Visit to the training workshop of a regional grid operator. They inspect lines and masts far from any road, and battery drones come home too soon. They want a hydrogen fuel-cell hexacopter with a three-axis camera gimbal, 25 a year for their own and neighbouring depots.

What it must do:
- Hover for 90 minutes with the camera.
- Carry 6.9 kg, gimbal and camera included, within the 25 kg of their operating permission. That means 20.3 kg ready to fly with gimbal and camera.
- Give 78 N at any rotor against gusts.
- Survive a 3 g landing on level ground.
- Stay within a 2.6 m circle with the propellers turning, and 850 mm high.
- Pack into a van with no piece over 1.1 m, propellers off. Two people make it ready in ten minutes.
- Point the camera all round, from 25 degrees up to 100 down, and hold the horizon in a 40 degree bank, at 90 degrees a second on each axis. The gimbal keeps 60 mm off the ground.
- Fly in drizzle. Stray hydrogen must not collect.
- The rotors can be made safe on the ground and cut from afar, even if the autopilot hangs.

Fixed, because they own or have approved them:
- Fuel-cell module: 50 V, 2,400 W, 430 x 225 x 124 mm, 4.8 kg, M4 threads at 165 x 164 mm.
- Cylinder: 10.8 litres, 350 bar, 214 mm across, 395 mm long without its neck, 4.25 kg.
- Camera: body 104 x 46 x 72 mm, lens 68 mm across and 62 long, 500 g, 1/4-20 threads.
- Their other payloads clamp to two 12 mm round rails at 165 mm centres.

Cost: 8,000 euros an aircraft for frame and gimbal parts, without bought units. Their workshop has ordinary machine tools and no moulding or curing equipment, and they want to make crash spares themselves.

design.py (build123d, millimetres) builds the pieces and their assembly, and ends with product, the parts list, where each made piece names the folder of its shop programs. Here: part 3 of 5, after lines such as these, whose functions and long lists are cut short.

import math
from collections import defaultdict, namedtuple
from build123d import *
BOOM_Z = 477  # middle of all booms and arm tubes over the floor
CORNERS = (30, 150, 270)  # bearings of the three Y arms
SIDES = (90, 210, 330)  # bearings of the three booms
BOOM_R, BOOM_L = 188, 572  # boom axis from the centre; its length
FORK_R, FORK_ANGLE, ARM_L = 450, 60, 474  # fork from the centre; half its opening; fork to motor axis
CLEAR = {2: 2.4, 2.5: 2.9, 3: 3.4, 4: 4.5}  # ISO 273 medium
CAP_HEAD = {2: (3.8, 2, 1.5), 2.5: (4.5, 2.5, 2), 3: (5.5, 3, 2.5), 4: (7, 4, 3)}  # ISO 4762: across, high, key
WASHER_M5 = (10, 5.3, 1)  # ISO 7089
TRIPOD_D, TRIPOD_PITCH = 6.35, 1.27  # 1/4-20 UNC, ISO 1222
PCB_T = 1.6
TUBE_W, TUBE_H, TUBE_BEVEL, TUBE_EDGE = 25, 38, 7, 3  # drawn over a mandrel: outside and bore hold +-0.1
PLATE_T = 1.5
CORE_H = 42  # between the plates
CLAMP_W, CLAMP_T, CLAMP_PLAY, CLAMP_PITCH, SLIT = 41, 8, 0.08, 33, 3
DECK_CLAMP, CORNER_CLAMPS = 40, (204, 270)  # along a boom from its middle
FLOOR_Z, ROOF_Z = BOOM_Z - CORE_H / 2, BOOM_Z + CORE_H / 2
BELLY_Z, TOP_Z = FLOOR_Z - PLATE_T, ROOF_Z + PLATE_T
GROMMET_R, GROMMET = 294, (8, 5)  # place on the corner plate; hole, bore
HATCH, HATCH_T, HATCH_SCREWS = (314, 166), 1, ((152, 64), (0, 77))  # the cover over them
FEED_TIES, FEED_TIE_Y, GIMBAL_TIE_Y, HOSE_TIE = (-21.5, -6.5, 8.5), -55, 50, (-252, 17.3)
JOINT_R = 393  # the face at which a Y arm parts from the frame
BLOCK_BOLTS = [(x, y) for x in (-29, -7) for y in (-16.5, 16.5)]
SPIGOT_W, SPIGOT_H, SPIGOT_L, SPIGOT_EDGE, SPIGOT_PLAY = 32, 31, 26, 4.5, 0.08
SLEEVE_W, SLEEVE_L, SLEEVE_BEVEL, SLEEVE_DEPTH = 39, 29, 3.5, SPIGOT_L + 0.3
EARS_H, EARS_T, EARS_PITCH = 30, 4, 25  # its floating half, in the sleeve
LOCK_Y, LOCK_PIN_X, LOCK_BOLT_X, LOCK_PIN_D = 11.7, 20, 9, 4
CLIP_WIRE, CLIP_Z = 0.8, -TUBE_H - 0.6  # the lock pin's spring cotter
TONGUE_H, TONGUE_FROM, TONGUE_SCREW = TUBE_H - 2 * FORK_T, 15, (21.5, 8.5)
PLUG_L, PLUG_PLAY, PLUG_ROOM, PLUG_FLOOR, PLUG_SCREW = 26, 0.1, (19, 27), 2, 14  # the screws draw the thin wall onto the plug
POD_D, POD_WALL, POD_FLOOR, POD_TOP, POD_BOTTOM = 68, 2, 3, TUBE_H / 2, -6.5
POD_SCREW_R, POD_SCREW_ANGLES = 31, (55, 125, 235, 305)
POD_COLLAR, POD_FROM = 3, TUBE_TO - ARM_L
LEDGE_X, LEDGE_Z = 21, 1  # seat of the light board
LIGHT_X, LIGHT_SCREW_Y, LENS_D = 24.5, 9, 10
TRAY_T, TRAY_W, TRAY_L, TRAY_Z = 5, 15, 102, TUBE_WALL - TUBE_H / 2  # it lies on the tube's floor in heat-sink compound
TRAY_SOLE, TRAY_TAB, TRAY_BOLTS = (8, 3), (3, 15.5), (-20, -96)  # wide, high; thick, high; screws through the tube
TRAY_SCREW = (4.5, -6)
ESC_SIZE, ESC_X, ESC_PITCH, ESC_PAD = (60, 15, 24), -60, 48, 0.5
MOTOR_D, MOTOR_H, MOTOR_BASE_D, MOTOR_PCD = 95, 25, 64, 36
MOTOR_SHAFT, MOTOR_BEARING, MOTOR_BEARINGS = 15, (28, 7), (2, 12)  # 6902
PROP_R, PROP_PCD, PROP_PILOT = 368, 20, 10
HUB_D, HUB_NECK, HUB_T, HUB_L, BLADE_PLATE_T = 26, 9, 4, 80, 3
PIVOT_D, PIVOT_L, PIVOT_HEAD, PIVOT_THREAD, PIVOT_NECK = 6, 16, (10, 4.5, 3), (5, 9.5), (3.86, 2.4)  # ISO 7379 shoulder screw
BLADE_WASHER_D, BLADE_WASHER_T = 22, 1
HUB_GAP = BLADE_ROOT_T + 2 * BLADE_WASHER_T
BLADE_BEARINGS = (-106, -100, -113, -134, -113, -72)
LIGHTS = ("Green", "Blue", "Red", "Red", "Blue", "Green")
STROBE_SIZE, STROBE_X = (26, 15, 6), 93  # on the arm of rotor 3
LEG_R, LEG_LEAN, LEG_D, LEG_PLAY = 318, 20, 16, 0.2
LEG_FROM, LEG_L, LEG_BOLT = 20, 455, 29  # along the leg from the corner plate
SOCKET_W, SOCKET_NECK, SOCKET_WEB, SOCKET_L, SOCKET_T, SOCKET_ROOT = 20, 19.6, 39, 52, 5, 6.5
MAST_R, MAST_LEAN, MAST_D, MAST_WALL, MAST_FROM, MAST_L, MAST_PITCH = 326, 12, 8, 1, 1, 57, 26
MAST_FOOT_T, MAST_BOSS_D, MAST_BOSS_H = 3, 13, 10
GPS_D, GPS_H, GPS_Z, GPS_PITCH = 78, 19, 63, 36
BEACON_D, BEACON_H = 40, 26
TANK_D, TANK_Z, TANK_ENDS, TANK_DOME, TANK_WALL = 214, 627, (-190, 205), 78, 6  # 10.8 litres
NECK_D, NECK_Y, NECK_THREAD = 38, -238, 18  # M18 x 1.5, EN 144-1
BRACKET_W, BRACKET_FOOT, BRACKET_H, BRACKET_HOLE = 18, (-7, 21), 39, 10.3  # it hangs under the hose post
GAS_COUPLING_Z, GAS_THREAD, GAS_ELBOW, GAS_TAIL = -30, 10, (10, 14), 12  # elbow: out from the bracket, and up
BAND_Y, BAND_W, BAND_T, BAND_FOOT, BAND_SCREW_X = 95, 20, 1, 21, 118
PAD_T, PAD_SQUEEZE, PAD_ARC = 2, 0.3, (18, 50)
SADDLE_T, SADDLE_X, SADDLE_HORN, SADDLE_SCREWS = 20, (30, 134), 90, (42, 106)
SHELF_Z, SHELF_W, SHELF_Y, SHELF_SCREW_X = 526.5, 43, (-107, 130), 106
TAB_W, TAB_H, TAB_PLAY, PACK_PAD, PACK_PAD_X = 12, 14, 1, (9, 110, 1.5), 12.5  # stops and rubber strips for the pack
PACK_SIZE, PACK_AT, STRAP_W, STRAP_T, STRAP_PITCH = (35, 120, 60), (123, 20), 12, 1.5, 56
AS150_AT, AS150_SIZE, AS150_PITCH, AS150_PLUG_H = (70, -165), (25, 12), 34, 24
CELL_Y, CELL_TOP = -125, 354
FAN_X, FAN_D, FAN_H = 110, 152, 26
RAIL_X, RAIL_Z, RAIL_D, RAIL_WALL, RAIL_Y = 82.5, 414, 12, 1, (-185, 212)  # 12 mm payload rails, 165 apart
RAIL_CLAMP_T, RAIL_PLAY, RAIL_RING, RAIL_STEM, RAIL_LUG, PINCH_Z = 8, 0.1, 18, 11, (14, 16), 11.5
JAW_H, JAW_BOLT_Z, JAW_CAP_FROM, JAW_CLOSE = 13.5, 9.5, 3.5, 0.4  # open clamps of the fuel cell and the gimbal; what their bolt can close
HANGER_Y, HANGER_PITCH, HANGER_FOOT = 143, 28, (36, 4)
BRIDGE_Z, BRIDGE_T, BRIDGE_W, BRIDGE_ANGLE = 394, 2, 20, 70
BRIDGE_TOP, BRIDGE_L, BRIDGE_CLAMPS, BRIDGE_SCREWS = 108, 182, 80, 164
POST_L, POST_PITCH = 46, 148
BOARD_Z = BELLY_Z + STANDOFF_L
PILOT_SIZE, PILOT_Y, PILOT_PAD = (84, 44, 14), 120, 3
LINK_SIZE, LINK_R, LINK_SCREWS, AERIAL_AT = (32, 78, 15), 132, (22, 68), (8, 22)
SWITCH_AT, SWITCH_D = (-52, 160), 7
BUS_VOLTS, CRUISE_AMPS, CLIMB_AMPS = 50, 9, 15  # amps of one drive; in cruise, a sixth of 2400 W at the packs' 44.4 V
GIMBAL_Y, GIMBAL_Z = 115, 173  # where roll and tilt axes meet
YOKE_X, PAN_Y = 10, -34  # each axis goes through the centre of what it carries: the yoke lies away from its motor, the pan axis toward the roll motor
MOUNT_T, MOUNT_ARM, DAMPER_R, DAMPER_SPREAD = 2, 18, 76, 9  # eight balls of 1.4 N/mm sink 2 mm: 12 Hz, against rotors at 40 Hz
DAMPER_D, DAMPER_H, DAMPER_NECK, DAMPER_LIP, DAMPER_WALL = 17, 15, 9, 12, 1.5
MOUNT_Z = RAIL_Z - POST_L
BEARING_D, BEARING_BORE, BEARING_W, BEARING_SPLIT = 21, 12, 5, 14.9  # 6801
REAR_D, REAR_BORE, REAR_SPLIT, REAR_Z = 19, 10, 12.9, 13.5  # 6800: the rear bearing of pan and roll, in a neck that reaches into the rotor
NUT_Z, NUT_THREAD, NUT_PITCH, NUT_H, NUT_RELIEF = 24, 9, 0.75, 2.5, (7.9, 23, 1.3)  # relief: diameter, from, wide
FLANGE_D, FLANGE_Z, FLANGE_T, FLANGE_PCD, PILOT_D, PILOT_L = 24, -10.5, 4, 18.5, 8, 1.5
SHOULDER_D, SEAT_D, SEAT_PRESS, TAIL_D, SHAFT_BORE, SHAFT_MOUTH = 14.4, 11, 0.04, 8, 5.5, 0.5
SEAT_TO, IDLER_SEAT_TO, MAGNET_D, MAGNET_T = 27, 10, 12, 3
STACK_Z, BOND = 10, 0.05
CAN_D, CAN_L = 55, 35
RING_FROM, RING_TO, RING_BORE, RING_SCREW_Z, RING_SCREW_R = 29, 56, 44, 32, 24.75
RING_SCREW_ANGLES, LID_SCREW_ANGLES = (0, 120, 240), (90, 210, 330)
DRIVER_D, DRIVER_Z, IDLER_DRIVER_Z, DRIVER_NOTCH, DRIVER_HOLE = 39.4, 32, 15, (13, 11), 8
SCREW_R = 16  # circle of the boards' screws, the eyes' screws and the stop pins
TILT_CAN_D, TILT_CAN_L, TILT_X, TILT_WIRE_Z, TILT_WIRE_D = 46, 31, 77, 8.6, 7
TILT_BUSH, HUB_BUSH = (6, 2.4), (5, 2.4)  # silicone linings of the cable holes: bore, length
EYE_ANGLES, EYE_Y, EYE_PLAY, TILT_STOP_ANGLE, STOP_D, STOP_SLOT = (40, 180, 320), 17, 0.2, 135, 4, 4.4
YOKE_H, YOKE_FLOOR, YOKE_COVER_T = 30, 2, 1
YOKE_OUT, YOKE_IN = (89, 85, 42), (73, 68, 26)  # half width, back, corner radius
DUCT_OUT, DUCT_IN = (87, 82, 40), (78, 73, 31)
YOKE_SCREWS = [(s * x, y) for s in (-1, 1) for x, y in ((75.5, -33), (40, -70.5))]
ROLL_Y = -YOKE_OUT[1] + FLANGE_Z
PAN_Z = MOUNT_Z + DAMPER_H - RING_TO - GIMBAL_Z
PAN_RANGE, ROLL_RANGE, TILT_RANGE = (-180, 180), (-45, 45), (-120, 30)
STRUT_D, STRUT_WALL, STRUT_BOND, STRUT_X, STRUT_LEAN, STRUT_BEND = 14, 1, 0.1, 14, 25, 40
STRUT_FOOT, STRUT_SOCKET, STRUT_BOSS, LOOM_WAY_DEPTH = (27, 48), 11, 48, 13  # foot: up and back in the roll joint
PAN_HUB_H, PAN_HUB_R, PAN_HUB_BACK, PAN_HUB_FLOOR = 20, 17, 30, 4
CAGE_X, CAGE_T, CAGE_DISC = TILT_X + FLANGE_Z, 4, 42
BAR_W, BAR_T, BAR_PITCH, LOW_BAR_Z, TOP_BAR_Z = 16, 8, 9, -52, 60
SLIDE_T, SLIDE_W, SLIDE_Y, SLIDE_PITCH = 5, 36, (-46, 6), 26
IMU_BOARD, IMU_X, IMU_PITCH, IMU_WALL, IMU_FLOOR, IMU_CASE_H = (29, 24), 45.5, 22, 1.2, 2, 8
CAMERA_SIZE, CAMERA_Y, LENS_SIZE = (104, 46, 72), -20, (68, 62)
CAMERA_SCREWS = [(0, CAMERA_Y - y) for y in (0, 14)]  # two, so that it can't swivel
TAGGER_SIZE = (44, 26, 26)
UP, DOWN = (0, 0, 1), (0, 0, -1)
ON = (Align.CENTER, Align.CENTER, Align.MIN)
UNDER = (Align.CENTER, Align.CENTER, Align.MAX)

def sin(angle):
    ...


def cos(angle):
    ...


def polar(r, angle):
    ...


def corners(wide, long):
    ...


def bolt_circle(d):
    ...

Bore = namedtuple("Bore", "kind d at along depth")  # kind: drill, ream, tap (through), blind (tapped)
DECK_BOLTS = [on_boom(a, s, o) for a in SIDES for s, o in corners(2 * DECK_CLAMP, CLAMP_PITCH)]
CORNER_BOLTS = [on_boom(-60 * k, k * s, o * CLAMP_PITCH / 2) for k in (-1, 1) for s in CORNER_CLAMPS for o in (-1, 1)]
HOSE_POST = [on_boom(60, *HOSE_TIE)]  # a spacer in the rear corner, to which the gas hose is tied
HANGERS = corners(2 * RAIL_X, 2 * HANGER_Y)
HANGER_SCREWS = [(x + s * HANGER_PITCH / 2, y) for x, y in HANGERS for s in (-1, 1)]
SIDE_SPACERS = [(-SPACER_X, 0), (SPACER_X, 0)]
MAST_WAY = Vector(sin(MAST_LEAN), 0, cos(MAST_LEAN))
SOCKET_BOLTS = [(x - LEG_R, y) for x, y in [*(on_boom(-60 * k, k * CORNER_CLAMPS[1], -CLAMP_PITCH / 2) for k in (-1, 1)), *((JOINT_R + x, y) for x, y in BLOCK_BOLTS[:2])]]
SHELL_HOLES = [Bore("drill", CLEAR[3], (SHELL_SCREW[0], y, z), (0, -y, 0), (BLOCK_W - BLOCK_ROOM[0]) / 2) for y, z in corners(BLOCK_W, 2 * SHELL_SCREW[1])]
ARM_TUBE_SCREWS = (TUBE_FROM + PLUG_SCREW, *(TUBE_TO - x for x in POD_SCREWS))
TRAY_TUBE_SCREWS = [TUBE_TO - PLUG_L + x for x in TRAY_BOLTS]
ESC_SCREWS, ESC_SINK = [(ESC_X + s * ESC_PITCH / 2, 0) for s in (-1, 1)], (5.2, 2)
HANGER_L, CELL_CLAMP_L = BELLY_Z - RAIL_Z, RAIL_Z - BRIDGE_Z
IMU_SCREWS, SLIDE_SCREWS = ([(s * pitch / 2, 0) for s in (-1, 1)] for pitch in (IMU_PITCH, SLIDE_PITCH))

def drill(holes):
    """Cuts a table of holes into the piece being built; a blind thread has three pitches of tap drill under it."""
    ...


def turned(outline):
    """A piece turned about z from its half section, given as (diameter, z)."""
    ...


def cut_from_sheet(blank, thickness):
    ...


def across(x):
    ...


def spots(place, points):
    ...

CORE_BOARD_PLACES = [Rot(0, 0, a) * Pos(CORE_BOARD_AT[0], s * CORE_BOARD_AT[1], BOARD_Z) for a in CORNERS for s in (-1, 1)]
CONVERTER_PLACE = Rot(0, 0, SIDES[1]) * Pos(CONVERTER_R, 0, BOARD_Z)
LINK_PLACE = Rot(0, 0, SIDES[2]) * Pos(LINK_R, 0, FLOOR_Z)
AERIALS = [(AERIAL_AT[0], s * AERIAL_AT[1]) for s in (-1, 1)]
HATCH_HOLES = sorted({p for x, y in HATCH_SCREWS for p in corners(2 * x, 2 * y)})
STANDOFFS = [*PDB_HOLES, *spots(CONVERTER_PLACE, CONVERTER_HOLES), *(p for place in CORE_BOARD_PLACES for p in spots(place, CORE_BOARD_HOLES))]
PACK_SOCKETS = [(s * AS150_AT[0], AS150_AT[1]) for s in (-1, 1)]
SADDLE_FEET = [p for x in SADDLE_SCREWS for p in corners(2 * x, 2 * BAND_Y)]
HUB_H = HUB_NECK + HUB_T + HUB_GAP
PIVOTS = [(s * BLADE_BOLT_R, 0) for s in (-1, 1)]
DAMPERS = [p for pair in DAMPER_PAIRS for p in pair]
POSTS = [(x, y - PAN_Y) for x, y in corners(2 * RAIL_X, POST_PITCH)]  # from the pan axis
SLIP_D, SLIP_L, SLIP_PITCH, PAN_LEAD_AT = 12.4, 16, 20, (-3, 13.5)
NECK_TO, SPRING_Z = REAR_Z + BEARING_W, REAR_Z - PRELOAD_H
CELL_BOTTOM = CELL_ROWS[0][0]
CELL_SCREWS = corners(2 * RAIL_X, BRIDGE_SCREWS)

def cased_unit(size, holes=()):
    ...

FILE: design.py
def make_autopilot_pad():
    with BuildSketch() as pad:
        RectangleRounded(PILOT_SIZE[0] - 14, PILOT_SIZE[1] - 6, 3)
    return cut_from_sheet(pad.sketch, PILOT_PAD)


def make_video_link():
    with BuildPart() as link:
        add(cased_unit(LINK_SIZE, [Bore("tap", 2.5, (x, y, 0), UP, 6) for x, y in corners(*LINK_SCREWS)]))
        with Locations((0, 0, LINK_SIZE[2])), GridLocations(5, 0, 5, 1):
            Box(2.5, LINK_SIZE[1] - 12, 4, mode=Mode.SUBTRACT)
        with Locations(*AERIALS):  # SMA jacks, 1/4-36
            Cylinder(TRIPOD_D / 2, 8, align=UNDER)
    return link.part


def make_aerial():
    return turned([(TRIPOD_D, -2), (9, -2), (9, -12), (8, -13), (6, -58), (4, -60), (0, -60), (0, -9), (TRIPOD_D, -9)])


def make_arming_switch():
    return turned([(0, 8), (4, 8), (4, 4), (SWITCH_D, 4), (SWITCH_D, -PLATE_T), (9.5, -PLATE_T), (9.5, -14), (0, -14)])


def make_strobe():
    with BuildPart() as strobe:
        add(cased_unit(STROBE_SIZE))
        with Locations((0, 0, STROBE_SIZE[2])), GridLocations(7, 0, 3, 1):
            Sphere(2.5)
    return strobe.part


def make_satellite_receiver():
    with BuildPart() as receiver:
        with BuildSketch(Plane.XZ):
            with BuildLine():
                Polyline((0, GPS_H), (0, 0), (GPS_D / 2 - 3, 0), (GPS_D / 2, 3), (GPS_D / 2, 5))
                Spline((GPS_D / 2, 5), (GPS_D / 2 - 12, GPS_H - 4), (0, GPS_H), tangents=((-0.4, 1), (-1, 0)))
            make_face()
        revolve(axis=Axis.Z)
        drill([Bore("tap", 3, (0, s * GPS_PITCH / 2, 0), UP, 6.5) for s in (-1, 1)])
    return receiver.part


def make_traffic_receiver():
    with BuildPart() as receiver:
        Cone(BEACON_D / 2, BEACON_D / 2 - 2, BEACON_H, align=ON)
        fillet(receiver.edges().sort_by(Axis.Z)[-1], 6)
        with Locations((0, 0, BEACON_H)), GridLocations(MAST_PITCH, 0, 2, 1):
            CounterBoreHole(CLEAR[3] / 2, 3.2, BEACON_H - 3)
    return receiver.part


def make_torque_stator(motor):
    with BuildPart() as stack:
        Cylinder(motor.d / 2, motor.stack, align=ON)
        Hole(motor.gap_d / 2)
        with PolarLocations(motor.gap_d / 2, motor.slots):
            Box(2.4, 1.2, motor.stack, align=ON, mode=Mode.SUBTRACT)
    return stack.part


def make_torque_windings(motor):
    with BuildPart() as windings:
        with Locations((0, 0, -motor.turns), (0, 0, motor.stack)):
            Cylinder(motor.d / 2 - motor.rim, motor.turns, align=ON)
        Hole(motor.gap_d / 2 + 1.3)
        with Locations((0, 0, -motor.turns), (0, 0, motor.stack + motor.turns)), PolarLocations(motor.d / 2, motor.slots, 180 / motor.slots):
            Box(motor.d - motor.gap_d, 0.8, 1.5 * motor.turns, mode=Mode.SUBTRACT)
    return windings.part


def make_torque_rotor(motor):
    with BuildPart() as rotor:
        with Locations((0, 0, motor.stack / 2)):
            Cylinder(motor.gap_d / 2 - motor.gap, motor.stack + 4)
            with PolarLocations(motor.gap_d / 2 - motor.gap, motor.poles):
                Box(4, 0.5, motor.stack + 4, mode=Mode.SUBTRACT)
        Hole(motor.bore / 2)
    return rotor.part


def make_slip_ring_body():
    with BuildPart() as body:
        with BuildSketch():
            SlotOverall(SLIP_PITCH + 7, SLIP_D + 2)
        extrude(amount=4)
        Cylinder(SLIP_D / 2, SLIP_L, align=UNDER)
        with Locations((0, 0, -SLIP_L)):
            Cylinder(SHAFT_BORE / 2, SLIP_L - 2, align=ON, mode=Mode.SUBTRACT)
        with Locations((0, 0, 2 - SLIP_L)):
            Cylinder(4.1, SLIP_L - 4, align=ON, mode=Mode.SUBTRACT)
        drill([Bore("tap", 2.5, (s * SLIP_PITCH / 2, 0, 0), UP, 4) for s in (-1, 1)])
    return body.part


SLIP_REACH = RING_TO + MOUNT_T - SEAT_TO + 4


def make_slip_ring_rotor():
    stem = SHAFT_BORE - 2 * BOND
    return turned([(0, -SLIP_REACH), (stem, -SLIP_REACH), (stem, 2.1 - SLIP_L), (8, 2.1 - SLIP_L), (8, -2.1), (0, -2.1)])


CAMERA_FOOT = LOW_BAR_Z + BAR_T / 2 + SLIDE_T
CAMERA_BACK, LENS_FROM, LENS_Z = CAMERA_Y - CAMERA_SIZE[1] / 2, CAMERA_Y + CAMERA_SIZE[1] / 2, CAMERA_FOOT + CAMERA_SIZE[2] / 2


def make_camera():
    d, long = LENS_SIZE
    with BuildPart() as camera:
        with Locations((0, CAMERA_Y, CAMERA_FOOT)):
            Box(*CAMERA_SIZE, align=ON)
        fillet(camera.edges(), 5)
        with BuildSketch(Plane.XY.offset(CAMERA_FOOT + CAMERA_SIZE[2])), Locations((0, CAMERA_Y)):  # finder
            RectangleRounded(52, 36, 6)
        extrude(amount=20, taper=10)
        with BuildSketch(Plane.XZ.offset(-CAMERA_BACK)), Locations((0, LENS_Z)):
            with Locations((-12, 0)):  # screen
                Rectangle(64, 48)
            with Locations((34, -6)):  # thumb wheel and keys
                Circle(8)
                with GridLocations(13, 30, 2, 2):
                    Circle(3)
        extrude(amount=1.5)
        with Locations(Plane((0, LENS_FROM, LENS_Z), z_dir=(0, 1, 0))):
            add(turned([(0, 0), (d - 8, 0), (d - 8, 6), (d - 2, 9), (d - 2, 22), (d, 23), (d, 44), (d - 2, 45), (d - 2, long - 8), (d, long - 7), (d, long), (d - 8, long), (d - 12, long - 5), (0, long - 5)]))
        drill([Bore("tap", TRIPOD_D, (x, y, CAMERA_FOOT), UP, 7) for x, y in CAMERA_SCREWS])
    return camera.part


def make_camera_glass():
    return turned([(0, 0), (LENS_SIZE[0] - 14, 0), (LENS_SIZE[0] - 14, 1), (30, 2.5), (0, 3)])


def make_geotagger():
    return cased_unit(TAGGER_SIZE, [Bore("tap", TRIPOD_D, (0, 0, 0), UP, 7)])


# ================================================================ assembly, in the order in which it is built
PLACES = defaultdict(list)  # piece: where its copies lie
BODIES = defaultdict(list, frame=[])
JOINS, JOINTS, DRIVES, ORDER = [], [], [], []
FLIP = Rot(180, 0, 0)


def point(place, *at):
    return [round(v, 3) for v in (place * Pos(*at)).position]


def heading(place, *way):
    return [round(v, 6) for v in ((place * Pos(*way)).position - place.position).normalized()]


def facing(at, way, x_dir=None):
    return Plane(at, x_dir=x_dir, z_dir=way).location


class Bench:
    """Notes each copy's place and its step. With a name it is a group that is built aside."""

    def __init__(self, name=None, body="frame"):
        self.name, self.body, self.steps = name, body, [] if name else ORDER

    def copy(self, piece, place, body=None):
        PLACES[piece].append(place)
        BODIES[body or self.body].append(name := f"{piece}-{len(PLACES[piece])}")
        return name

    def put(self, piece, *places, way=UP, travel=30, body=None, join=None, **more):
        """Copies of one piece, each coming from "way" in its own coordinates. join: (the other copy, how)."""
        names, by_way = [self.copy(piece, place, body) for place in places], defaultdict(list)
        for name, place in zip(names, places):
            by_way[tuple(heading(place, *way))].append(name)
            JOINS.extend([[name, *join]] if join else [])
        self.steps.extend({"put": some, **(more or {"from": list(d), "travel": travel})} for d, some in by_way.items())
        return names if len(names) > 1 else names[0]

    def unit(self, parts, way, travel=40):
        """The parts of one bought unit, as (piece, place) or (piece, place, body)."""
        self.steps.append({"put": (names := [self.copy(*part) for part in parts]), "from": list(way), "travel": travel})
        return names

    def fit(self, group, way, travel, lift=0):
        ORDER.append({"group": group.name, "steps": group.steps})
        move = {"path": [[0, 0, lift], [travel * v for v in way]]} if lift else {"from": list(way), "travel": travel}
        self.steps.append({"put": ["@" + group.name], **move})


def above(points, z, place=Location()):
    return [place * Pos(x, y, z) for x, y in points]


def below(points, z, place=Location()):
    return [place * Pos(x, y, z) * FLIP for x, y in points]


def build_lower_deck(line):
    deck = line.put("Lower deck", Pos(0, 0, BELLY_Z))
    line.put("Standoff", *above(STANDOFFS, BELLY_Z), way=DOWN, join=(deck, "press"))  # self-clinching
    line.put("Deck grommet", *above(PACK_SOCKETS, FLOOR_Z))
    wired = Bench("distribution board")  # its leads are soldered on the bench
    wired.put("Distribution board", Pos(0, 0, BOARD_Z))
    line.fit(wired, UP, 30)
    line.put("Converter board", CONVERTER_PLACE)
    line.put("Core board", *CORE_BOARD_PLACES)
    line.put("Button M3x6", *above(STANDOFFS, BOARD_Z + PCB_T))
    pad = line.put("Autopilot pad", Pos(0, PILOT_Y, FLOOR_Z), join=(deck, "glue"))
    line.put("Autopilot", Pos(0, PILOT_Y, FLOOR_Z + PILOT_PAD), join=(pad, "glue"))
    line.put("Video link", LINK_PLACE)
    line.put("Button M2.5x6", *below(corners(*LINK_SCREWS), -PLATE_T, LINK_PLACE))
    line.put("Arming switch", *below([SWITCH_AT], BELLY_Z), way=DOWN)
    line.put("Switch nut", *below([SWITCH_AT], BELLY_Z))
    line.put("Deck spacer", *above(HANGER_SCREWS + SIDE_SPACERS, FLOOR_Z))
    line.put("Button M3x8", *below(SIDE_SPACERS, BELLY_Z))
    line.put("Rail hanger", *HANGER_PLACES)
    line.put("Cap screw M3x12", *below(HANGER_SCREWS, BELLY_Z - HANGER_FOOT[1]))


def outward(x, y, z):
    """Turns a piece on the left side round, so that its +x points outboard."""
    return Pos(x, y, z) * Rot(0, 0, 180 * (x < 0))


HANGER_PLACES = [outward(x, y, RAIL_Z) * FLIP for x, y in HANGERS]
CELL_CLAMP_PLACES = [outward(x, CELL_Y + y, RAIL_Z) for x, y in corners(2 * RAIL_X, BRIDGE_CLAMPS)]
POST_PLACES = [outward(x, GIMBAL_Y + y, RAIL_Z) for x, y in corners(2 * RAIL_X, POST_PITCH)]
PINCH = facing((RAIL_LUG[0] / 2, 0, PINCH_Z), (1, 0, 0))
CORNER_PLACES = [Rot(0, 0, a) for a in CORNERS]
JOINT_PLACES = [c * Pos(JOINT_R, 0, BOOM_Z) for c in CORNER_PLACES]
BRACKET_PLACE = Rot(0, 0, SIDES[2]) * Pos(BOOM_R + HOSE_TIE[1], HOSE_TIE[0], BELLY_Z)
GAS_COUPLING_PLACE = BRACKET_PLACE * facing((BRACKET_FOOT[1], 0, GAS_COUPLING_Z), (1, 0, 0), UP)
MAST_PLACE, BEACON_PLACE = (CORNER_PLACES[k] * Pos(MAST_R, 0, TOP_Z) for k in (1, 2))
MAST_SCREWS = [(s * MAST_PITCH / 2, 0) for s in (-1, 1)]


def upper_deck_group():
    bench = Bench("upper deck")
    deck = bench.put("Upper deck", Pos(0, 0, ROOF_Z))
    bench.put("Clinch nut M3", *below(HATCH_HOLES, ROOF_Z), join=(deck, "press"))
    for x, y in corners(2, 2 * BAND_Y):
        place, chock = Pos(0, y, TOP_Z) * Rot(0, 0, 180 * (x < 0)), Bench(f"saddle {len(PLACES['Saddle']) + 1}")
        saddle = chock.put("Saddle", place)
        chock.put("Insert M4", *below([(s, 0) for s in SADDLE_SCREWS], 0, place), *above([(SHELF_SCREW_X, 0), (BAND_SCREW_X, 0)], SHELF_Z - TOP_Z, place),
                  join=(saddle, "press"))  # knurled and set hot
        seat = place * Pos(0, 0, TANK_Z - TOP_Z) * Rot(90, 0, 0) * Rot(0, 0, PAD_ARC[0] - 90)
        chock.put("Saddle pad", seat, way=(*polar(-1, (PAD_ARC[1] - PAD_ARC[0]) / 2), 0), join=(saddle, "glue"))
        bench.fit(chock, UP, 30)
    bench.put("Button M4x10", *below(SADDLE_FEET, ROOF_Z))
    bench.put("Pack socket", *above(PACK_SOCKETS, TOP_Z))
    bench.put("Button M3x6", *below([(x + s * AS150_PITCH / 2, y) for x, y in PACK_SOCKETS for s in (-1, 1)], ROOF_Z))
    return bench


def mast_group():
    bench = Bench("mast plate")
    bench.put("Corner plate", CORNER_PLACES[1] * Pos(0, 0, ROOF_Z))
    bench.put("Corner grommet", CORNER_PLACES[1] * Pos(GROMMET_R, 0, TOP_Z))
    bench.put("Mast base", MAST_PLACE)
    bench.put("Button M3x10", *above(MAST_SCREWS, MAST_FOOT_T, MAST_PLACE))
    bench.put("Lock nut M3", *below(MAST_SCREWS, -PLATE_T, MAST_PLACE))
    return bench


def beacon_group():
    bench = Bench("tail plate")
    bench.put("Corner plate", CORNER_PLACES[2] * Pos(0, 0, ROOF_Z))
    bench.put("Corner grommet", CORNER_PLACES[2] * Pos(GROMMET_R, 0, TOP_Z))
    bench.put("Deck spacer", *above(MAST_SCREWS, 0, BEACON_PLACE))
    bench.put("Button M3x8", *below(MAST_SCREWS, -PLATE_T, BEACON_PLACE))
    bench.put("Deck spacer", *below(HOSE_POST, ROOF_Z, CORNER_PLACES[2]))
    bench.put("Button M3x8", *above(HOSE_POST, TOP_Z, CORNER_PLACES[2]))
    return bench

def coupling_group(k):
    joint, bench = JOINT_PLACES[k], Bench(f"coupling {k + 1}")
    bench.put("Coupling block", joint)
    bench.put("Arm socket", joint, way=(-1, 0, 0), travel=60)
    bench.put("Button M3x14", *[joint * facing(hole.at, -Vector(hole.along)) for hole in SHELL_HOLES])
    return bench


def build_triangle(line):
    for k, a in enumerate(SIDES, 1):
        place, bench = Rot(0, 0, a + 90) * Pos(0, -BOOM_R, BOOM_Z), Bench(f"boom {k}")
        boom = bench.put("Boom", place)
        for x in (s * x for x in (DECK_CLAMP, *CORNER_CLAMPS) for s in (-1, 1)):
            bench.put("Boom clamp", place * Pos(x, 0, 0), way=(x, 0, 0), travel=BOOM_L / 2 - abs(x) + CLAMP_T, join=(boom, "clamp"))
        line.fit(bench, UP, 50)
    line.fit(upper_deck_group(), UP, 40)
    line.put("Button M3x8", *above(HANGER_SCREWS + SIDE_SPACERS, TOP_Z))
    line.put("Cap screw M3x50", *above(DECK_BOLTS, TOP_Z), travel=55)
    line.put("Lock nut M3", *below(DECK_BOLTS, BELLY_Z), travel=10)
    line.put("Corner plate", *[c * Pos(0, 0, BELLY_Z) for c in CORNER_PLACES], way=DOWN)
    for k in range(3):
        line.fit(coupling_group(k), UP, 50)
    line.put("Leg socket", *[c * Pos(LEG_R, 0, BELLY_Z) for c in CORNER_PLACES], way=DOWN)
    line.put("Corner plate", CORNER_PLACES[0] * Pos(0, 0, ROOF_Z))
    line.fit(mast_group(), UP, 30)
    line.fit(beacon_group(), UP, 50)
    line.put("Hose bracket", BRACKET_PLACE, way=DOWN)
    line.put("Button M3x10", *below(HOSE_POST, BELLY_Z - PLATE_T, CORNER_PLACES[2]))
    bolts = CORNER_BOLTS + [(JOINT_R + x, y) for x, y in BLOCK_BOLTS]
    with_nuts = [(x, y) for x, y in bolts if all(math.dist((x - LEG_R, y), p) > 1 for p in SOCKET_BOLTS)]  # the others go into the leg socket
    line.put("Cap screw M3x50", *[p for c in CORNER_PLACES for p in above(bolts, TOP_Z, c)], travel=55)
    line.put("Lock nut M3", *[p for c in CORNER_PLACES for p in below(with_nuts, BELLY_Z, c)], travel=10)


def build_legs(line):
    for corner in CORNER_PLACES:
        axis = corner * Pos(LEG_R, 0, BELLY_Z) * Rot(0, 180 - LEG_LEAN, 0)
        leg = line.put("Leg", axis * Pos(0, 0, LEG_FROM), travel=40)
        line.put("Cap screw M3x25", axis * facing((0, SOCKET_W / 2, LEG_BOLT), (0, 1, 0)))
        line.put("Lock nut M3", axis * facing((0, -SOCKET_W / 2, LEG_BOLT), (0, -1, 0)), travel=10)
        line.put("Foot", axis * Pos(0, 0, LEG_FROM + LEG_L), join=(leg, "press"))


def build_aerials(line):
    mast = line.put("Mast", MAST_PLACE * facing(MAST_WAY * MAST_FROM, MAST_WAY), join=("Mast base-1", "glue"))
    line.put("Mast head", MAST_PLACE, way=tuple(MAST_WAY), join=(mast, "glue"))
    line.put("Satellite receiver", MAST_PLACE * Pos(0, 0, GPS_Z))
    line.put("Button M3x8", *below([(0, s * GPS_PITCH / 2) for s in (-1, 1)], GPS_Z - 3, MAST_PLACE), travel=12)
    line.put("Traffic receiver", BEACON_PLACE * Pos(0, 0, CORE_H))
    line.put("Button M3x8", *above(MAST_SCREWS, CORE_H + 3, BEACON_PLACE), travel=35)
    line.put("Gas coupling", GAS_COUPLING_PLACE)
    line.put("Bulkhead nut", GAS_COUPLING_PLACE * Pos(0, 0, -PLATE_T) * FLIP, travel=15)


ARM_PLACES = [c * Pos(FORK_R, 0, BOOM_Z) * Rot(0, 0, s * FORK_ANGLE) for c in CORNER_PLACES for s in (-1, 1)]
POD_PLACES = [arm * Pos(ARM_L, 0, 0) for arm in ARM_PLACES]
TRAY_PLACE = Pos(POD_FROM - PLUG_L, 0, TRAY_Z)
ESC_PLACE = TRAY_PLACE * Pos(ESC_X, 0, TRAY_T + ESC_PAD)
ROTOR_PLACES = [Pos(point(pod, 0, 0, POD_TOP)) * Rot(0, 0, a) for pod, a in zip(POD_PLACES, BLADE_BEARINGS)]


def drive_group(n):
    """Mount, motor, speed controller and light of rotor n: wired on the bench, then slid into the tube."""
    pod, rotor, bench = POD_PLACES[n - 1], f"rotor {n}", Bench(f"drive {n}")
    seat = pod * Pos(0, 0, POD_TOP)
    bench.put("Motor mount", pod)
    base, *_, bell = bench.unit([("Motor base", seat), ("Motor stator", seat), *(("Motor bearing", seat * Pos(0, 0, z)) for z in MOTOR_BEARINGS), ("Motor bell", ROTOR_PLACES[n - 1], rotor)], UP)
    bench.put("Cap screw M4x8", *below(bolt_circle(MOTOR_PCD), POD_TOP - POD_FLOOR, pod))
    bench.put("Controller tray", pod * TRAY_PLACE, way=(-1, 0, 0))
    bench.put("Button M2.5x8", *[pod * facing((POD_FROM - PLUG_L - TRAY_TAB[0], s * TRAY_SCREW[0], TRAY_SCREW[1]), (-1, 0, 0)) for s in (-1, 1)], travel=12)
    bench.put("Thermal pad", pod * ESC_PLACE * Pos(0, 0, -ESC_PAD))
    bench.put("Speed controller", pod * ESC_PLACE)
    bench.put("Button M2.5x8", *below(ESC_SCREWS, ESC_SINK[1], pod * TRAY_PLACE))
    bench.put("Light board", pod * Pos(LIGHT_X, 0, LEDGE_Z) * FLIP)
    bench.put("Button M2.5x6", *below([(LIGHT_X, s * LIGHT_SCREW_Y) for s in (-1, 1)], LEDGE_Z - PCB_T, pod))
    cover = bench.put("Mount cover", pod * Pos(0, 0, POD_BOTTOM) * FLIP)
    bench.put("Button M2.5x6", *below([polar(POD_SCREW_R, a) for a in POD_SCREW_ANGLES], POD_BOTTOM - PLATE_T, pod))
    bench.put(f"{LIGHTS[n - 1]} lens", pod * Pos(LIGHT_X, 0, POD_BOTTOM - PLATE_T) * FLIP, join=(cover, "glue"))
    JOINTS.append({"name": rotor, "type": "hinge", "on": "frame", "moves": rotor, "at": point(seat, 0, 0, 10), "axis": [0, 0, 1]})
    DRIVES.append({"joint": rotor, "by": [base, bell], "rated": 1.6, "peak": 3, "speed": 21600})  # 3600 rpm for 78 N: 41 V and 27 A on 100 KV
    return bench


def y_arm_group(k):
    joint, fork, bench = JOINT_PLACES[k], CORNER_PLACES[k] * Pos(FORK_R, 0, BOOM_Z), Bench(f"Y arm {k + 1}")
    screws = [p for a in (-FORK_ANGLE, FORK_ANGLE, 180) for p in spots(Rot(0, 0, a), [(TONGUE_SCREW[0], s * TONGUE_SCREW[1]) for s in (-1, 1)])]
    bench.put("Fork plate", fork * Pos(0, 0, -TUBE_H / 2))
    bench.put("Coupling sleeve", joint)
    plugs = bench.put("Tube plug", *ARM_PLACES[2 * k:2 * k + 2], travel=45)
    bench.put("Fork plate", fork * Pos(0, 0, TONGUE_H / 2))
    bench.put("Button M4x8", *above(screws, TUBE_H / 2, fork), *below(screws, -TUBE_H / 2, fork))
    for n, plug in enumerate(plugs, 2 * k + 1):
        arm = ARM_PLACES[n - 1]
        bench.put("Arm tube", arm, way=(1, 0, 0), join=(plug, "glue"))
        bench.fit(drive_group(n), heading(arm, 1, 0, 0), PLUG_L + TRAY_L + 10)
        bench.put("Button M3x6", *above([(x, 0) for x in ARM_TUBE_SCREWS], TUBE_H / 2, arm), *below([(x, 0) for x in (*ARM_TUBE_SCREWS, *TRAY_TUBE_SCREWS)], -TUBE_H / 2, arm))
    bench.put("Arm plug", joint, way=(-1, 0, 0), travel=35)
    bench.put("Cap screw M2x5", *[joint * facing((SLEEVE_DEPTH + CAP_HEAD[2][1], 0, s * EARS_PITCH / 2), (-1, 0, 0)) for s in (-1, 1)], travel=40)
    return bench


def build_arms(line):
    for k, corner in enumerate(CORNER_PLACES):
        top = corner * Pos(JOINT_R, 0, BOOM_Z + TUBE_H / 2)
        line.fit(y_arm_group(k), heading(corner, 1, 0, 0), SPIGOT_L + 10)
        pin = line.put("Lock pin", top * Pos(LOCK_PIN_X, LOCK_Y, 0), travel=55)
        line.put("Spring cotter", top * Pos(LOCK_PIN_X, LOCK_Y, CLIP_Z), way=(-1, 0, 0), travel=12, join=(pin, "snap"))
        line.put("Button M4x10", top * Pos(LOCK_BOLT_X, -LOCK_Y, 0))
    line.put("Strobe", ARM_PLACES[2] * facing((STROBE_X, TUBE_W / 2, 0), (0, 1, 0), (1, 0, 0)), join=("Arm tube-3", "glue"))  # on its adhesive pad


CELL_PLACE = Pos(0, CELL_Y, CELL_TOP)


def fuel_cell_group():
    bench = Bench("fuel cell")
    pairs = [(piece, CELL_PLACE * Pos(s * FAN_X, 0, z)) for piece, z in (("Fuel cell stack", CELL_BOTTOM + 15), ("Fuel cell fan", CELL_BOTTOM - FAN_H + 2)) for s in (-1, 1)]
    bench.unit([("Fuel cell case", CELL_PLACE), *pairs, ("Fuel cell controller", CELL_PLACE * Pos(0, 0, CELL_BOTTOM + 3))], UP)
    for k, s in enumerate((-1, 1)):
        support = Bench(f"cell support {k + 1}")
        support.put("Cell bridge", CELL_PLACE * Pos(s * RAIL_X, 0, BRIDGE_T / 2) * Rot(0, 0, 90))
        support.put("Cell clamp", *CELL_CLAMP_PLACES[2 * k:2 * k + 2])
        support.put("Button M4x10", *[p * Pos(0, 0, -CELL_CLAMP_L - BRIDGE_T) * FLIP for p in CELL_CLAMP_PLACES[2 * k:2 * k + 2]])
        bench.fit(support, UP, 30)
    bench.put("Button M4x10", *above(CELL_SCREWS, BRIDGE_T, CELL_PLACE))
    return bench


def close_clamps(line, piece, places):
    line.put("Clamp cap", *places, travel=12)
    line.put("Cap screw M3x25", *[p * facing((RAIL_RING / 2, 0, JAW_BOLT_Z), (1, 0, 0)) for p in places])
    line.put("Lock nut M3", *[p * facing((-RAIL_RING / 2, 0, JAW_BOLT_Z), (-1, 0, 0)) for p in places], travel=10)
    JOINS.extend([f"{piece}-{n + 1}", f"Rail-{n // 2 + 1}", "clamp"] for n in range(4))


def build_fuel_cell(line):
    line.fit(fuel_cell_group(), DOWN, 80)
    close_clamps(line, "Cell clamp", CELL_CLAMP_PLACES)
    line.put("Aerial", *above(AERIALS, 0, LINK_PLACE), way=DOWN, travel=12)


def build_rails(line):
    rails = line.put("Rail", *[facing((s * RAIL_X, RAIL_Y[0], RAIL_Z), (0, 1, 0)) for s in (-1, 1)], travel=RAIL_Y[1] - RAIL_Y[0])
    line.put("Cap screw M3x12", *[p * PINCH for p in HANGER_PLACES], travel=14)
    JOINS.extend([f"Rail hanger-{n + 1}", rails[n // 2], "clamp"] for n in range(4))


REGULATOR_PLACE = Pos(0, NECK_Y, TANK_Z)
PACK_PLACES = [Pos(s * PACK_AT[0], PACK_AT[1], SHELF_Z + PLATE_T + PACK_PAD[2]) for s in (-1, 1)]


def build_tank(line):
    line.put("Deck cover", Pos(0, 0, TOP_Z), travel=70)
    line.put("Button M3x6", *above(HATCH_HOLES, TOP_Z + HATCH_T))
    shelves = line.put("Pack shelf", *[Pos(s * PACK_AT[0], 0, SHELF_Z) for s in (-1, 1)])
    line.put("Button M4x8", *above(corners(2 * SHELF_SCREW_X, 2 * BAND_Y), SHELF_Z + PLATE_T))
    for place, shelf in zip(PACK_PLACES, shelves):
        line.put("Pack pad", *above([(s * PACK_PAD_X, 0) for s in (-1, 1)], -PACK_PAD[2], place), join=(shelf, "glue"))
    tank, _ = line.unit([("Hydrogen cylinder", Pos(0, 0, TANK_Z)), ("Cylinder boss", facing((0, NECK_Y, TANK_Z), (0, 1, 0)))], UP, 80)
    line.put("Regulator", REGULATOR_PLACE, way=(0, -1, 0))
    for k, y in enumerate((-BAND_Y, BAND_Y), 1):
        bench = Bench(f"band {k}")
        band = bench.put("Tank band", Pos(0, y, TANK_Z))
        liner = bench.put("Band liner", Pos(0, y, TANK_Z) * Rot(90, 0, 0), way=(0, -1, 0), travel=220, join=(band, "glue"))
        line.fit(bench, UP, 220)
        JOINS.append([liner, tank, "clamp"])  # the band's two screws squeeze the liner onto the cylinder
    line.put("Button M4x10", *above(corners(2 * BAND_SCREW_X, 2 * BAND_Y), SHELF_Z + PLATE_T + BAND_T))
    for place, shelf in zip(PACK_PLACES, shelves):
        pack = line.put("Reserve pack", place, way=(math.copysign(1, place.position.X), 0, 0), travel=50)
        straps = line.put("Pack strap", *[place * Pos(0, s * STRAP_PITCH / 2, 0) for s in (-1, 1)], join=(pack, "tie"), in_place="tied")  # closed by hook and loop
        JOINS.extend([strap, shelf, "tie"] for strap in straps)
    for k, place in enumerate(above(PACK_SOCKETS, TOP_Z + 5), 1):
        line.put("Pack plug", place, travel=15, join=(f"Pack socket-{k}", "press"))  # held by its sprung contacts and pulled by hand


GIMBAL = Pos(0, GIMBAL_Y, GIMBAL_Z)
YOKE = GIMBAL * Pos(YOKE_X, 0, 0)
PAN_PLACE = GIMBAL * Pos(0, PAN_Y, PAN_Z)
ROLL_PLACE = GIMBAL * facing((0, ROLL_Y, 0), (0, -1, 0), (1, 0, 0))
TILT_PLACE, IDLER_PLACE = (YOKE * facing((s * TILT_X, 0, 0), (s, 0, 0), (0, 1, 0)) for s in (-1, 1))
SLIP_PLACE = PAN_PLACE * Pos(0, 0, RING_TO + MOUNT_T)
IMU_PLACE = YOKE * Pos(IMU_X, 0, TOP_BAR_Z - BAR_T / 2) * FLIP
FLANGE_BUSH = Pos(0, 0, FLANGE_Z - PILOT_L - 0.4) * FLIP
DRIVER_SCREWS = [(0, s * SCREW_R) for s in (-1, 1)]
SPACER_L = IDLER_DRIVER_Z - BEARING_W


def spindle(bench, place, moves, housing, shaft, hub):
    """One side of the tilt axis: two bearings in a housing, the hollow shaft through them, and the hub that is pressed on behind."""
    axis = heading(place, *UP)
    can = bench.put(housing, place)
    rings = [bench.unit([("Bearing outer ring", place * Pos(0, 0, z)), ("Bearing inner ring", place * Pos(0, 0, z), moves)], axis, 45) for z in (-BEARING_W, 0)]
    shaft = bench.put(shaft, place, way=DOWN, travel=45, body=moves)
    JOINS.extend(join for outer, inner in rings for join in ([outer, can, "press"], [inner, shaft, "press"]))
    return can, shaft, bench.put(hub, place, travel=35, body=moves, join=(shaft, "press"))


def overhung_spindle(bench, place, moves):
    """Pan and roll: a bearing at each end of the housing's neck, preloaded by a spring and kept by a nut."""
    can = bench.put("Joint housing", place)
    outer, inner = bench.unit([("Bearing outer ring", place * Pos(0, 0, -BEARING_W)), ("Bearing inner ring", place * Pos(0, 0, -BEARING_W), moves)], heading(place, *DOWN))
    shaft = bench.put("Joint shaft", place, way=DOWN, travel=45, body=moves)
    bench.put("Preload spring", place * Pos(0, 0, SPRING_Z))
    _, rear = bench.unit([("Rear bearing outer ring", place * Pos(0, 0, REAR_Z)), ("Rear bearing inner ring", place * Pos(0, 0, REAR_Z), moves)], heading(place, *UP))
    JOINS.extend([[outer, can, "press"], [inner, shaft, "press"], [rear, shaft, "press"]])
    bench.put("Shim ring", place * Pos(0, 0, NECK_TO), body=moves)
    hub = bench.put("Rotor hub", place, travel=35, body=moves, join=(shaft, "press"))
    bench.put("Spindle nut", place * Pos(0, 0, NUT_Z), body=moves)
    return can, shaft, hub


def driver_board(bench, place, screw, post_screw=None):
    """With a post screw, a spacer stands on the board, to which the loom that twists is tied."""
    bench.put("Driver board", place)
    first, second = above(DRIVER_SCREWS, PCB_T, place)
    if post_screw:
        bench.put("Board spacer", first)
    bench.put(post_screw or screw, first * Pos(0, 0, SPACER_L if post_screw else 0))
    bench.put(screw, second)


def torque_motor(bench, place, moves, size, can, hub):
    seat = place * Pos(0, 0, STACK_Z)
    stator, _ = bench.unit([(f"{size} stator", seat), (f"{size} windings", seat)], heading(place, *UP))
    JOINS.append([stator, can, "glue"])
    return [stator, bench.put(f"{size} rotor", seat, body=moves, join=(hub, "glue"))]


def big_joint_group(name, place, fixed, moves, ring, speed, post_screw=None):
    """The pan and the roll joint, which share all but their end ring."""
    bench = Bench(f"{name} joint", fixed)
    can, shaft, hub = overhung_spindle(bench, place, moves)
    DRIVES.append({"joint": name, "by": torque_motor(bench, place, moves, "Joint", can, hub), "rated": 0.3, "peak": 0.45, "speed": speed})
    bench.put("Encoder magnet", place * Pos(0, 0, SEAT_TO), body=moves, join=(shaft, "glue"))
    bench.put(ring, place)
    bench.put("Button M2.5x6", *[place * facing((*polar(CAN_D / 2, a), RING_SCREW_Z), (*polar(1, a), 0)) for a in RING_SCREW_ANGLES])
    driver_board(bench, place * Pos(0, 0, DRIVER_Z), "Cap screw M2.5x5", post_screw)
    return bench


def yoke_group():
    bench, motor, idler = Bench("roll yoke", "roll yoke"), Bench("tilt motor", "roll yoke"), Bench("tilt encoder", "roll yoke")
    can, _, hub = spindle(motor, TILT_PLACE, "camera cage", "Tilt housing", "Tilt shaft", "Tilt rotor hub")
    DRIVES.append({"joint": "tilt", "by": torque_motor(motor, TILT_PLACE, "camera cage", "Tilt", can, hub), "rated": 0.17, "peak": 0.26, "speed": 100})
    idler_can, shaft, _ = spindle(idler, IDLER_PLACE, "camera cage", "Tilt housing", "Idler shaft", "Idler collar")
    for group, place, housing in ((motor, TILT_PLACE, can), (idler, IDLER_PLACE, idler_can)):
        group.put("Tilt bush", place * facing((TILT_BUSH[1] + 0.2 - TILT_CAN_D / 2, 0, TILT_WIRE_Z), (-1, 0, 0)), join=(housing, "glue"))
    idler.put("Encoder magnet", IDLER_PLACE * Pos(0, 0, IDLER_SEAT_TO), body="camera cage", join=(shaft, "glue"))
    idler.put("Board spacer", *above(DRIVER_SCREWS, BEARING_W, IDLER_PLACE))
    driver_board(idler, IDLER_PLACE * Pos(0, 0, IDLER_DRIVER_Z), "Cap screw M2.5x16", "Cap screw M2.5x25")
    yoke = bench.put("Roll yoke", YOKE)
    bench.put("Hub bush", ROLL_PLACE * FLANGE_BUSH, way=DOWN, join=(yoke, "glue"))
    bench.put("Tilt stop pin", YOKE * facing((-TILT_X, *polar(SCREW_R, TILT_STOP_ANGLE)), (1, 0, 0)), join=(yoke, "press"))
    for group, place in ((motor, TILT_PLACE), (idler, IDLER_PLACE)):
        bench.fit(group, heading(place, *UP), 30)
        bench.put("Button M2.5x8", *below([polar(SCREW_R, a) for a in EYE_ANGLES], YOKE_IN[0] - TILT_X, place), travel=15)
    return bench


def pan_arm_group():
    bench = big_joint_group("roll", ROLL_PLACE, "pan arm", "roll yoke", "Roll head", 100, "Cap screw M2.5x16")
    bench.put("Roll stop pin", ROLL_PLACE * Pos(-SCREW_R, 0, BEARING_W) * FLIP, join=("Joint housing-2", "press"))
    foot = [GIMBAL * Pos(s * STRUT_X, ROLL_Y - STRUT_FOOT[1], STRUT_FOOT[0]) for s in (-1, 1)]
    struts = bench.put("Pan strut", *foot, way=(0, sin(STRUT_LEAN), cos(STRUT_LEAN)), travel=20, join=("Roll head-1", "glue"))
    hub = bench.put("Pan hub", PAN_PLACE * Pos(0, 0, FLANGE_Z), way=(0, 1, 0), travel=20)
    JOINS.extend([strut, hub, "glue"] for strut in struts)
    bench.put("Hub bush", PAN_PLACE * FLANGE_BUSH, join=(hub, "glue"))
    return bench


def gimbal_group():
    flange, mount = bolt_circle(FLANGE_PCD), Pos(0, GIMBAL_Y + PAN_Y, MOUNT_Z)
    bench = big_joint_group("pan", PAN_PLACE, "frame", "pan arm", "Pan ring", 180)
    bench.name = "gimbal"
    top = Bench("gimbal mount")
    plate = top.put("Damper plate", mount * Pos(0, 0, DAMPER_H))
    top.put("Hub bush", mount * Pos(*PAN_LEAD_AT, DAMPER_H - 0.2), join=(plate, "glue"))
    _, slip_rotor = top.unit([("Slip ring body", SLIP_PLACE), ("Slip ring rotor", SLIP_PLACE, "pan arm")], UP)
    top.put("Button M2.5x6", *below([(s * SLIP_PITCH / 2, 0) for s in (-1, 1)], DAMPER_H, mount))
    balls = top.put("Damper rubber", *above(DAMPERS, 0, mount), way=DOWN, join=(plate, "snap"))
    ring = top.put("Gimbal plate", mount * Pos(0, 0, -MOUNT_T), way=DOWN)
    JOINS.extend([ball, ring, "snap"] for ball in balls)
    top.put("Gimbal post", *POST_PLACES)
    top.put("Button M4x10", *below(POSTS, -MOUNT_T, mount))
    bench.fit(top, UP, 45)
    JOINS.append([slip_rotor, "Joint shaft-1", "glue"])  # soft silicone, which pulls off for service
    bench.put("Button M2.5x8", *above([polar(RING_SCREW_R, a) for a in LID_SCREW_ANGLES], 0, SLIP_PLACE))
    bench.fit(pan_arm_group(), DOWN, 20)
    bench.put("Button M3x8", *below(flange, FLANGE_Z - PAN_HUB_FLOOR, PAN_PLACE), body="pan arm")
    bench.fit(yoke_group(), (0, 1, 0), 20)
    bench.put("Button M3x6", *below(flange, FLANGE_Z - YOKE_OUT[1] + DUCT_OUT[1], ROLL_PLACE), body="roll yoke")
    bench.put("Yoke cover", YOKE * Pos(0, 0, YOKE_H / 2), body="roll yoke", path=[[0, 0, 12], [0, 200, 0]])
    bench.put("Cap screw M2x5", *above(YOKE_SCREWS, YOKE_H / 2 + YOKE_COVER_T, YOKE), travel=10, body="roll yoke")
    bench.body = "camera cage"
    for place, x, inward in ((TILT_PLACE, -CAGE_X, UP), (IDLER_PLACE, CAGE_X - CAGE_T, DOWN)):
        bench.put("Cage side", YOKE * across(x).location, way=inward, travel=15)
        bench.put("Button M3x8", *below(flange, FLANGE_Z - CAGE_T, place), travel=15)
    bench.put("Hub bush", IDLER_PLACE * FLANGE_BUSH, join=("Cage side-2", "glue"))
    bridge = Bench("top bar", "camera cage")
    bridge.put("Cage bar", YOKE * Pos(0, 0, TOP_BAR_Z))
    bridge.put("Geotagger", YOKE * Pos(0, 0, TOP_BAR_Z + BAR_T / 2))
    bridge.put("Tripod screw", YOKE * Pos(0, 0, TOP_BAR_Z - BAR_T / 2) * FLIP)
    bridge.put("Sensor case", IMU_PLACE)
    bridge.put("Sensor board", IMU_PLACE * Pos(0, 0, IMU_FLOOR))
    bridge.put("Button M2.5x8", *above(IMU_SCREWS, IMU_FLOOR + PCB_T, IMU_PLACE))
    bench.fit(bridge, (0, 1, 0), 30)
    bench.put("Cage bar", YOKE * Pos(0, 0, LOW_BAR_Z), way=(0, 1, 0))
    bench.put("Button M3x10", *[YOKE * facing((x, y, z), (x, 0, 0)) for x, y in corners(2 * CAGE_X, BAR_PITCH) for z in (LOW_BAR_Z, TOP_BAR_Z)])
    camera = Bench("camera", "camera cage")
    camera.unit([("Camera", YOKE), ("Camera glass", YOKE * facing((0, LENS_FROM + LENS_SIZE[1] - 5, LENS_Z), (0, 1, 0)))], UP)
    camera.put("Camera plate", YOKE * Pos(0, 0, CAMERA_FOOT - SLIDE_T), way=DOWN)
    camera.put("Camera screw", *below(CAMERA_SCREWS, CAMERA_FOOT - SLIDE_T, YOKE))
    bench.fit(camera, (0, 1, 0), 70, lift=3.5)  # the screws' heads pass over the bar
    bench.put("Cap screw M3x12", *below(SLIDE_SCREWS, LOW_BAR_Z - BAR_T / 2, YOKE))
    bench.body = "roll yoke"
    bench.put("Tilt cap", *[place * Pos(0, 0, TILT_CAN_L) for place in (TILT_PLACE, IDLER_PLACE)])
    bench.put("Roll lid", ROLL_PLACE * Pos(0, 0, RING_TO), body="pan arm")
    bench.put("Button M2.5x6", *above([polar(RING_SCREW_R, a) for a in LID_SCREW_ANGLES], RING_TO + PLATE_T, ROLL_PLACE), body="pan arm")
    return bench


def build_gimbal(line):
    line.fit(gimbal_group(), DOWN, 80)
    close_clamps(line, "Gimbal post", POST_PLACES)
    JOINTS.extend([
        {"name": "pan", "type": "hinge", "on": "frame", "moves": "pan arm", "at": point(PAN_PLACE, 0, 0, 0), "axis": [0, 0, 1], "range": PAN_RANGE},
        {"name": "roll", "type": "hinge", "on": "pan arm", "moves": "roll yoke", "at": point(ROLL_PLACE, 0, 0, 0), "axis": [0, 1, 0], "range": ROLL_RANGE},
        {"name": "tilt", "type": "hinge", "on": "roll yoke", "moves": "camera cage", "at": point(GIMBAL, 0, 0, 0), "axis": [1, 0, 0], "range": TILT_RANGE}])


def build_propellers(line):
    ear, top = MOTOR_H + HUB_NECK + HUB_T, MOTOR_H + HUB_H + BLADE_PLATE_T
    for n, place in enumerate(ROTOR_PLACES, 1):
        bench = Bench(f"propeller {n}", f"rotor {n}")
        bench.put("Propeller hub", place * Pos(0, 0, MOTOR_H))
        bench.put("Blade washer", *above(PIVOTS, ear, place))
        bench.put("Blade CW" if n % 2 else "Blade CCW", *[place * Pos(0, 0, ear + HUB_GAP / 2) * Rot(0, 0, a) for a in (0, 180)])
        bench.put("Blade washer", *above(PIVOTS, ear + HUB_GAP - BLADE_WASHER_T, place))
        bench.put("Blade plate", place * Pos(0, 0, ear + HUB_GAP))
        bench.put("Blade pivot", *above(PIVOTS, top, place))
        bench.put("Washer M5", *below(PIVOTS, top - PIVOT_L, place))
        bench.put("Lock nut M5", *below(PIVOTS, top - PIVOT_L - WASHER_M5[2], place))
        line.fit(bench, UP, 30)
        line.put("Cap screw M3x30", *above(bolt_circle(PROP_PCD), top, place), travel=35, body=bench.body)


for stage in (build_lower_deck, build_triangle, build_legs, build_aerials, build_arms, build_rails, build_fuel_cell, build_gimbal, build_tank, build_propellers):
    stage(Bench())


# ================================================================ wiring
BUS = ["+12V", "+12V", "CAN2H", "CAN2L", "GND", "GND"]  # the gimbal's: two contacts to a pole, and a CAN bus of its own
CAN = ["CANH", "CANL", "GND"]  # pins 2 to 4 of the Pixhawk connector standard DS-009; pin 1 is the supply
GIMBAL_CAN = [None, "CAN2H", "CAN2L", "GND"]
PILOT_POWER = ["+5V_PILOT", "+5V_PILOT", None, "VSENSE", "GND", "GND"]  # DS-009; the fuel cell reports the current over CAN
SPARE_POWER = ["+5V_SPARE", "+5V_SPARE", None, None, "GND", "GND"]
LINK_PINS = ["+12V_LINK", *CAN, "KILL"]
THROTTLES = [*(f"THR{n}" for n in range(1, 7)), "SAFE", "GND"]
SWITCH_PINS = ["SAFE", "PULL"]
CONVERTER_PINS = ["VAUX", "+12V", "+5V", "GND", "GND", "GND"]
PHASES = ["U", "V", "W"]
COLOURS = {"GND": "black", "CANH": "yellow", "CANL": "green", "CAN2H": "yellow", "CAN2L": "green", "SAFE": "blue", "U": "black", "V": "black", "W": "black",
           **dict(zip(THROTTLES, ("white", "brown", "green", "yellow", "grey", "pink")))}
CABLE_Z = 485  # leads arch over the boards at this height

# Rails. Silicone wire bears 68 A at AWG8, 51 A at AWG10, 29 A at AWG14, 3 A at AWG28 and 2 A at AWG30.
#   44 V   two packs in series, each with its own protection: 54 A with the fuel cell out, 59 A at 25 kg, and 90 A for seconds, on AWG8 and AS150
#   50 V   the fuel cell's two switched and short-circuit-proof outputs, on AWG10 to the distribution board; its start key is the main switch
#   50 V   each drive: 30 A fuse in a holder on the distribution board, then AWG14 by core board and arm connector to the speed controller,
#          which drives the motor without sensors and feeds the light
#   5 V    autopilot: a regulator and fuse of its own on the distribution board, and a second input from the converter board behind 1 A
#   12 V   command link: a regulator and fuse of its own on the distribution board
#   5 V    converter board: satellite and traffic receivers, each behind a 0.5 A resettable fuse
#   12 V   converter board, 4 A: pan driver behind 1 A; roll and tilt drivers, sensor board and camera behind 2 A and the slip ring, 1.3 A at rated torque
# Each gimbal motor hangs on the driver board of its joint, which also carries the joint's angle sensor; the tilt board sits in the idler housing.
# The sensor board on the camera cage has the gyros, closes the gimbal's loops and ends its CAN bus; the two receivers end the flight bus.
# A driver gives 1 A a phase at most; that, not the motor, sets the gimbal's peak torques.
# The arming switch, and from afar the link's kill output, each cut all six throttle signals on the distribution board, past the autopilot.
# The cylinder's pressure sensor goes to the fuel cell.
HARNESSES = []


def on_board(board, ref, **more):
    return {"board": board, "ref": ref, **more}


def on_bus(ref, **more):
    return on_board("Distribution board-1", ref, **more)


def on_unit(copy, by, place, at, out, row=(0, 1, 0), **more):
    return {"on": copy, "by": by, "at": point(place, *at), "out": heading(place, *out), "row": heading(place, *row), **more}


def led(place, *points):
    return [point(place, *p) for p in points]


def tied(copy, place, at, along, **more):
    return {"tie": copy, "at": point(place, *at), "along": heading(place, *along), **more}


def cores(nets, size, amps):
    """Pin for pin from end a to end b."""
    def live(net):
        return net[0] == "+" or net in ("VBUS", "VAUX", "PACK")
    return [[net, f"a.{pin}", f"b.{pin}", f"AWG{size} silicone {COLOURS.get(net, 'red' if live(net) else 'white')}", amps if live(net) or net in ("GND", *PHASES) else 0.02]
            for pin, net in enumerate(nets, 1) if net]


def jacketed(wires, **more):
    """The same wires as the cores of one black cable."""
    _, start, end, kind, _ = wires[0]
    lay = ", twisted" * any(net.startswith("CAN") for net, *_ in wires)
    return [{"kind": f"{len(wires)}x{kind.split()[0]} silicone cable{lay}", "from": start.split(".")[0], "to": end.split(".")[0], **more,
             "cores": [[net, a.split(".")[1], b.split(".")[1], wire.split()[-1], amps] for net, a, b, wire, amps in wires]}]


def loom(name, after, a, b, way, wires, cover=None, **holds):
    """way: free lengths, points and holds between the ends a and b."""
    run = ["a", *way, "b"]
    HARNESSES.append({"name": name, "after": after, "ends": {"a": a, "b": b}, "holds": holds, "runs": [{"via": run, "cover": cover} if cover else run],
                      "wires": [w for w in wires if isinstance(w, list)], "cables": [c for c in wires if isinstance(c, dict)]})


def drive_wires(name, after, ends, runs, start, finish, nets=("VDRIVE", "PWM"), **holds):
    """One drive's supply and throttle. start, finish: the pins of plus, minus, signal and its ground."""
    kinds = ((nets[0], "AWG14 silicone red", CLIMB_AMPS), ("GND", "AWG14 silicone black", CLIMB_AMPS), (nets[1], "AWG28 white", 0.02), ("GND", "AWG28 black", 0.02))
    wires = [[net, a, b, kind, amps] for (net, kind, amps), a, b in zip(kinds, start, finish)]
    HARNESSES.append({"name": name, "after": after, "ends": ends, "holds": holds, "runs": runs, "wires": wires[:2], "cables": jacketed(wires[2:])})
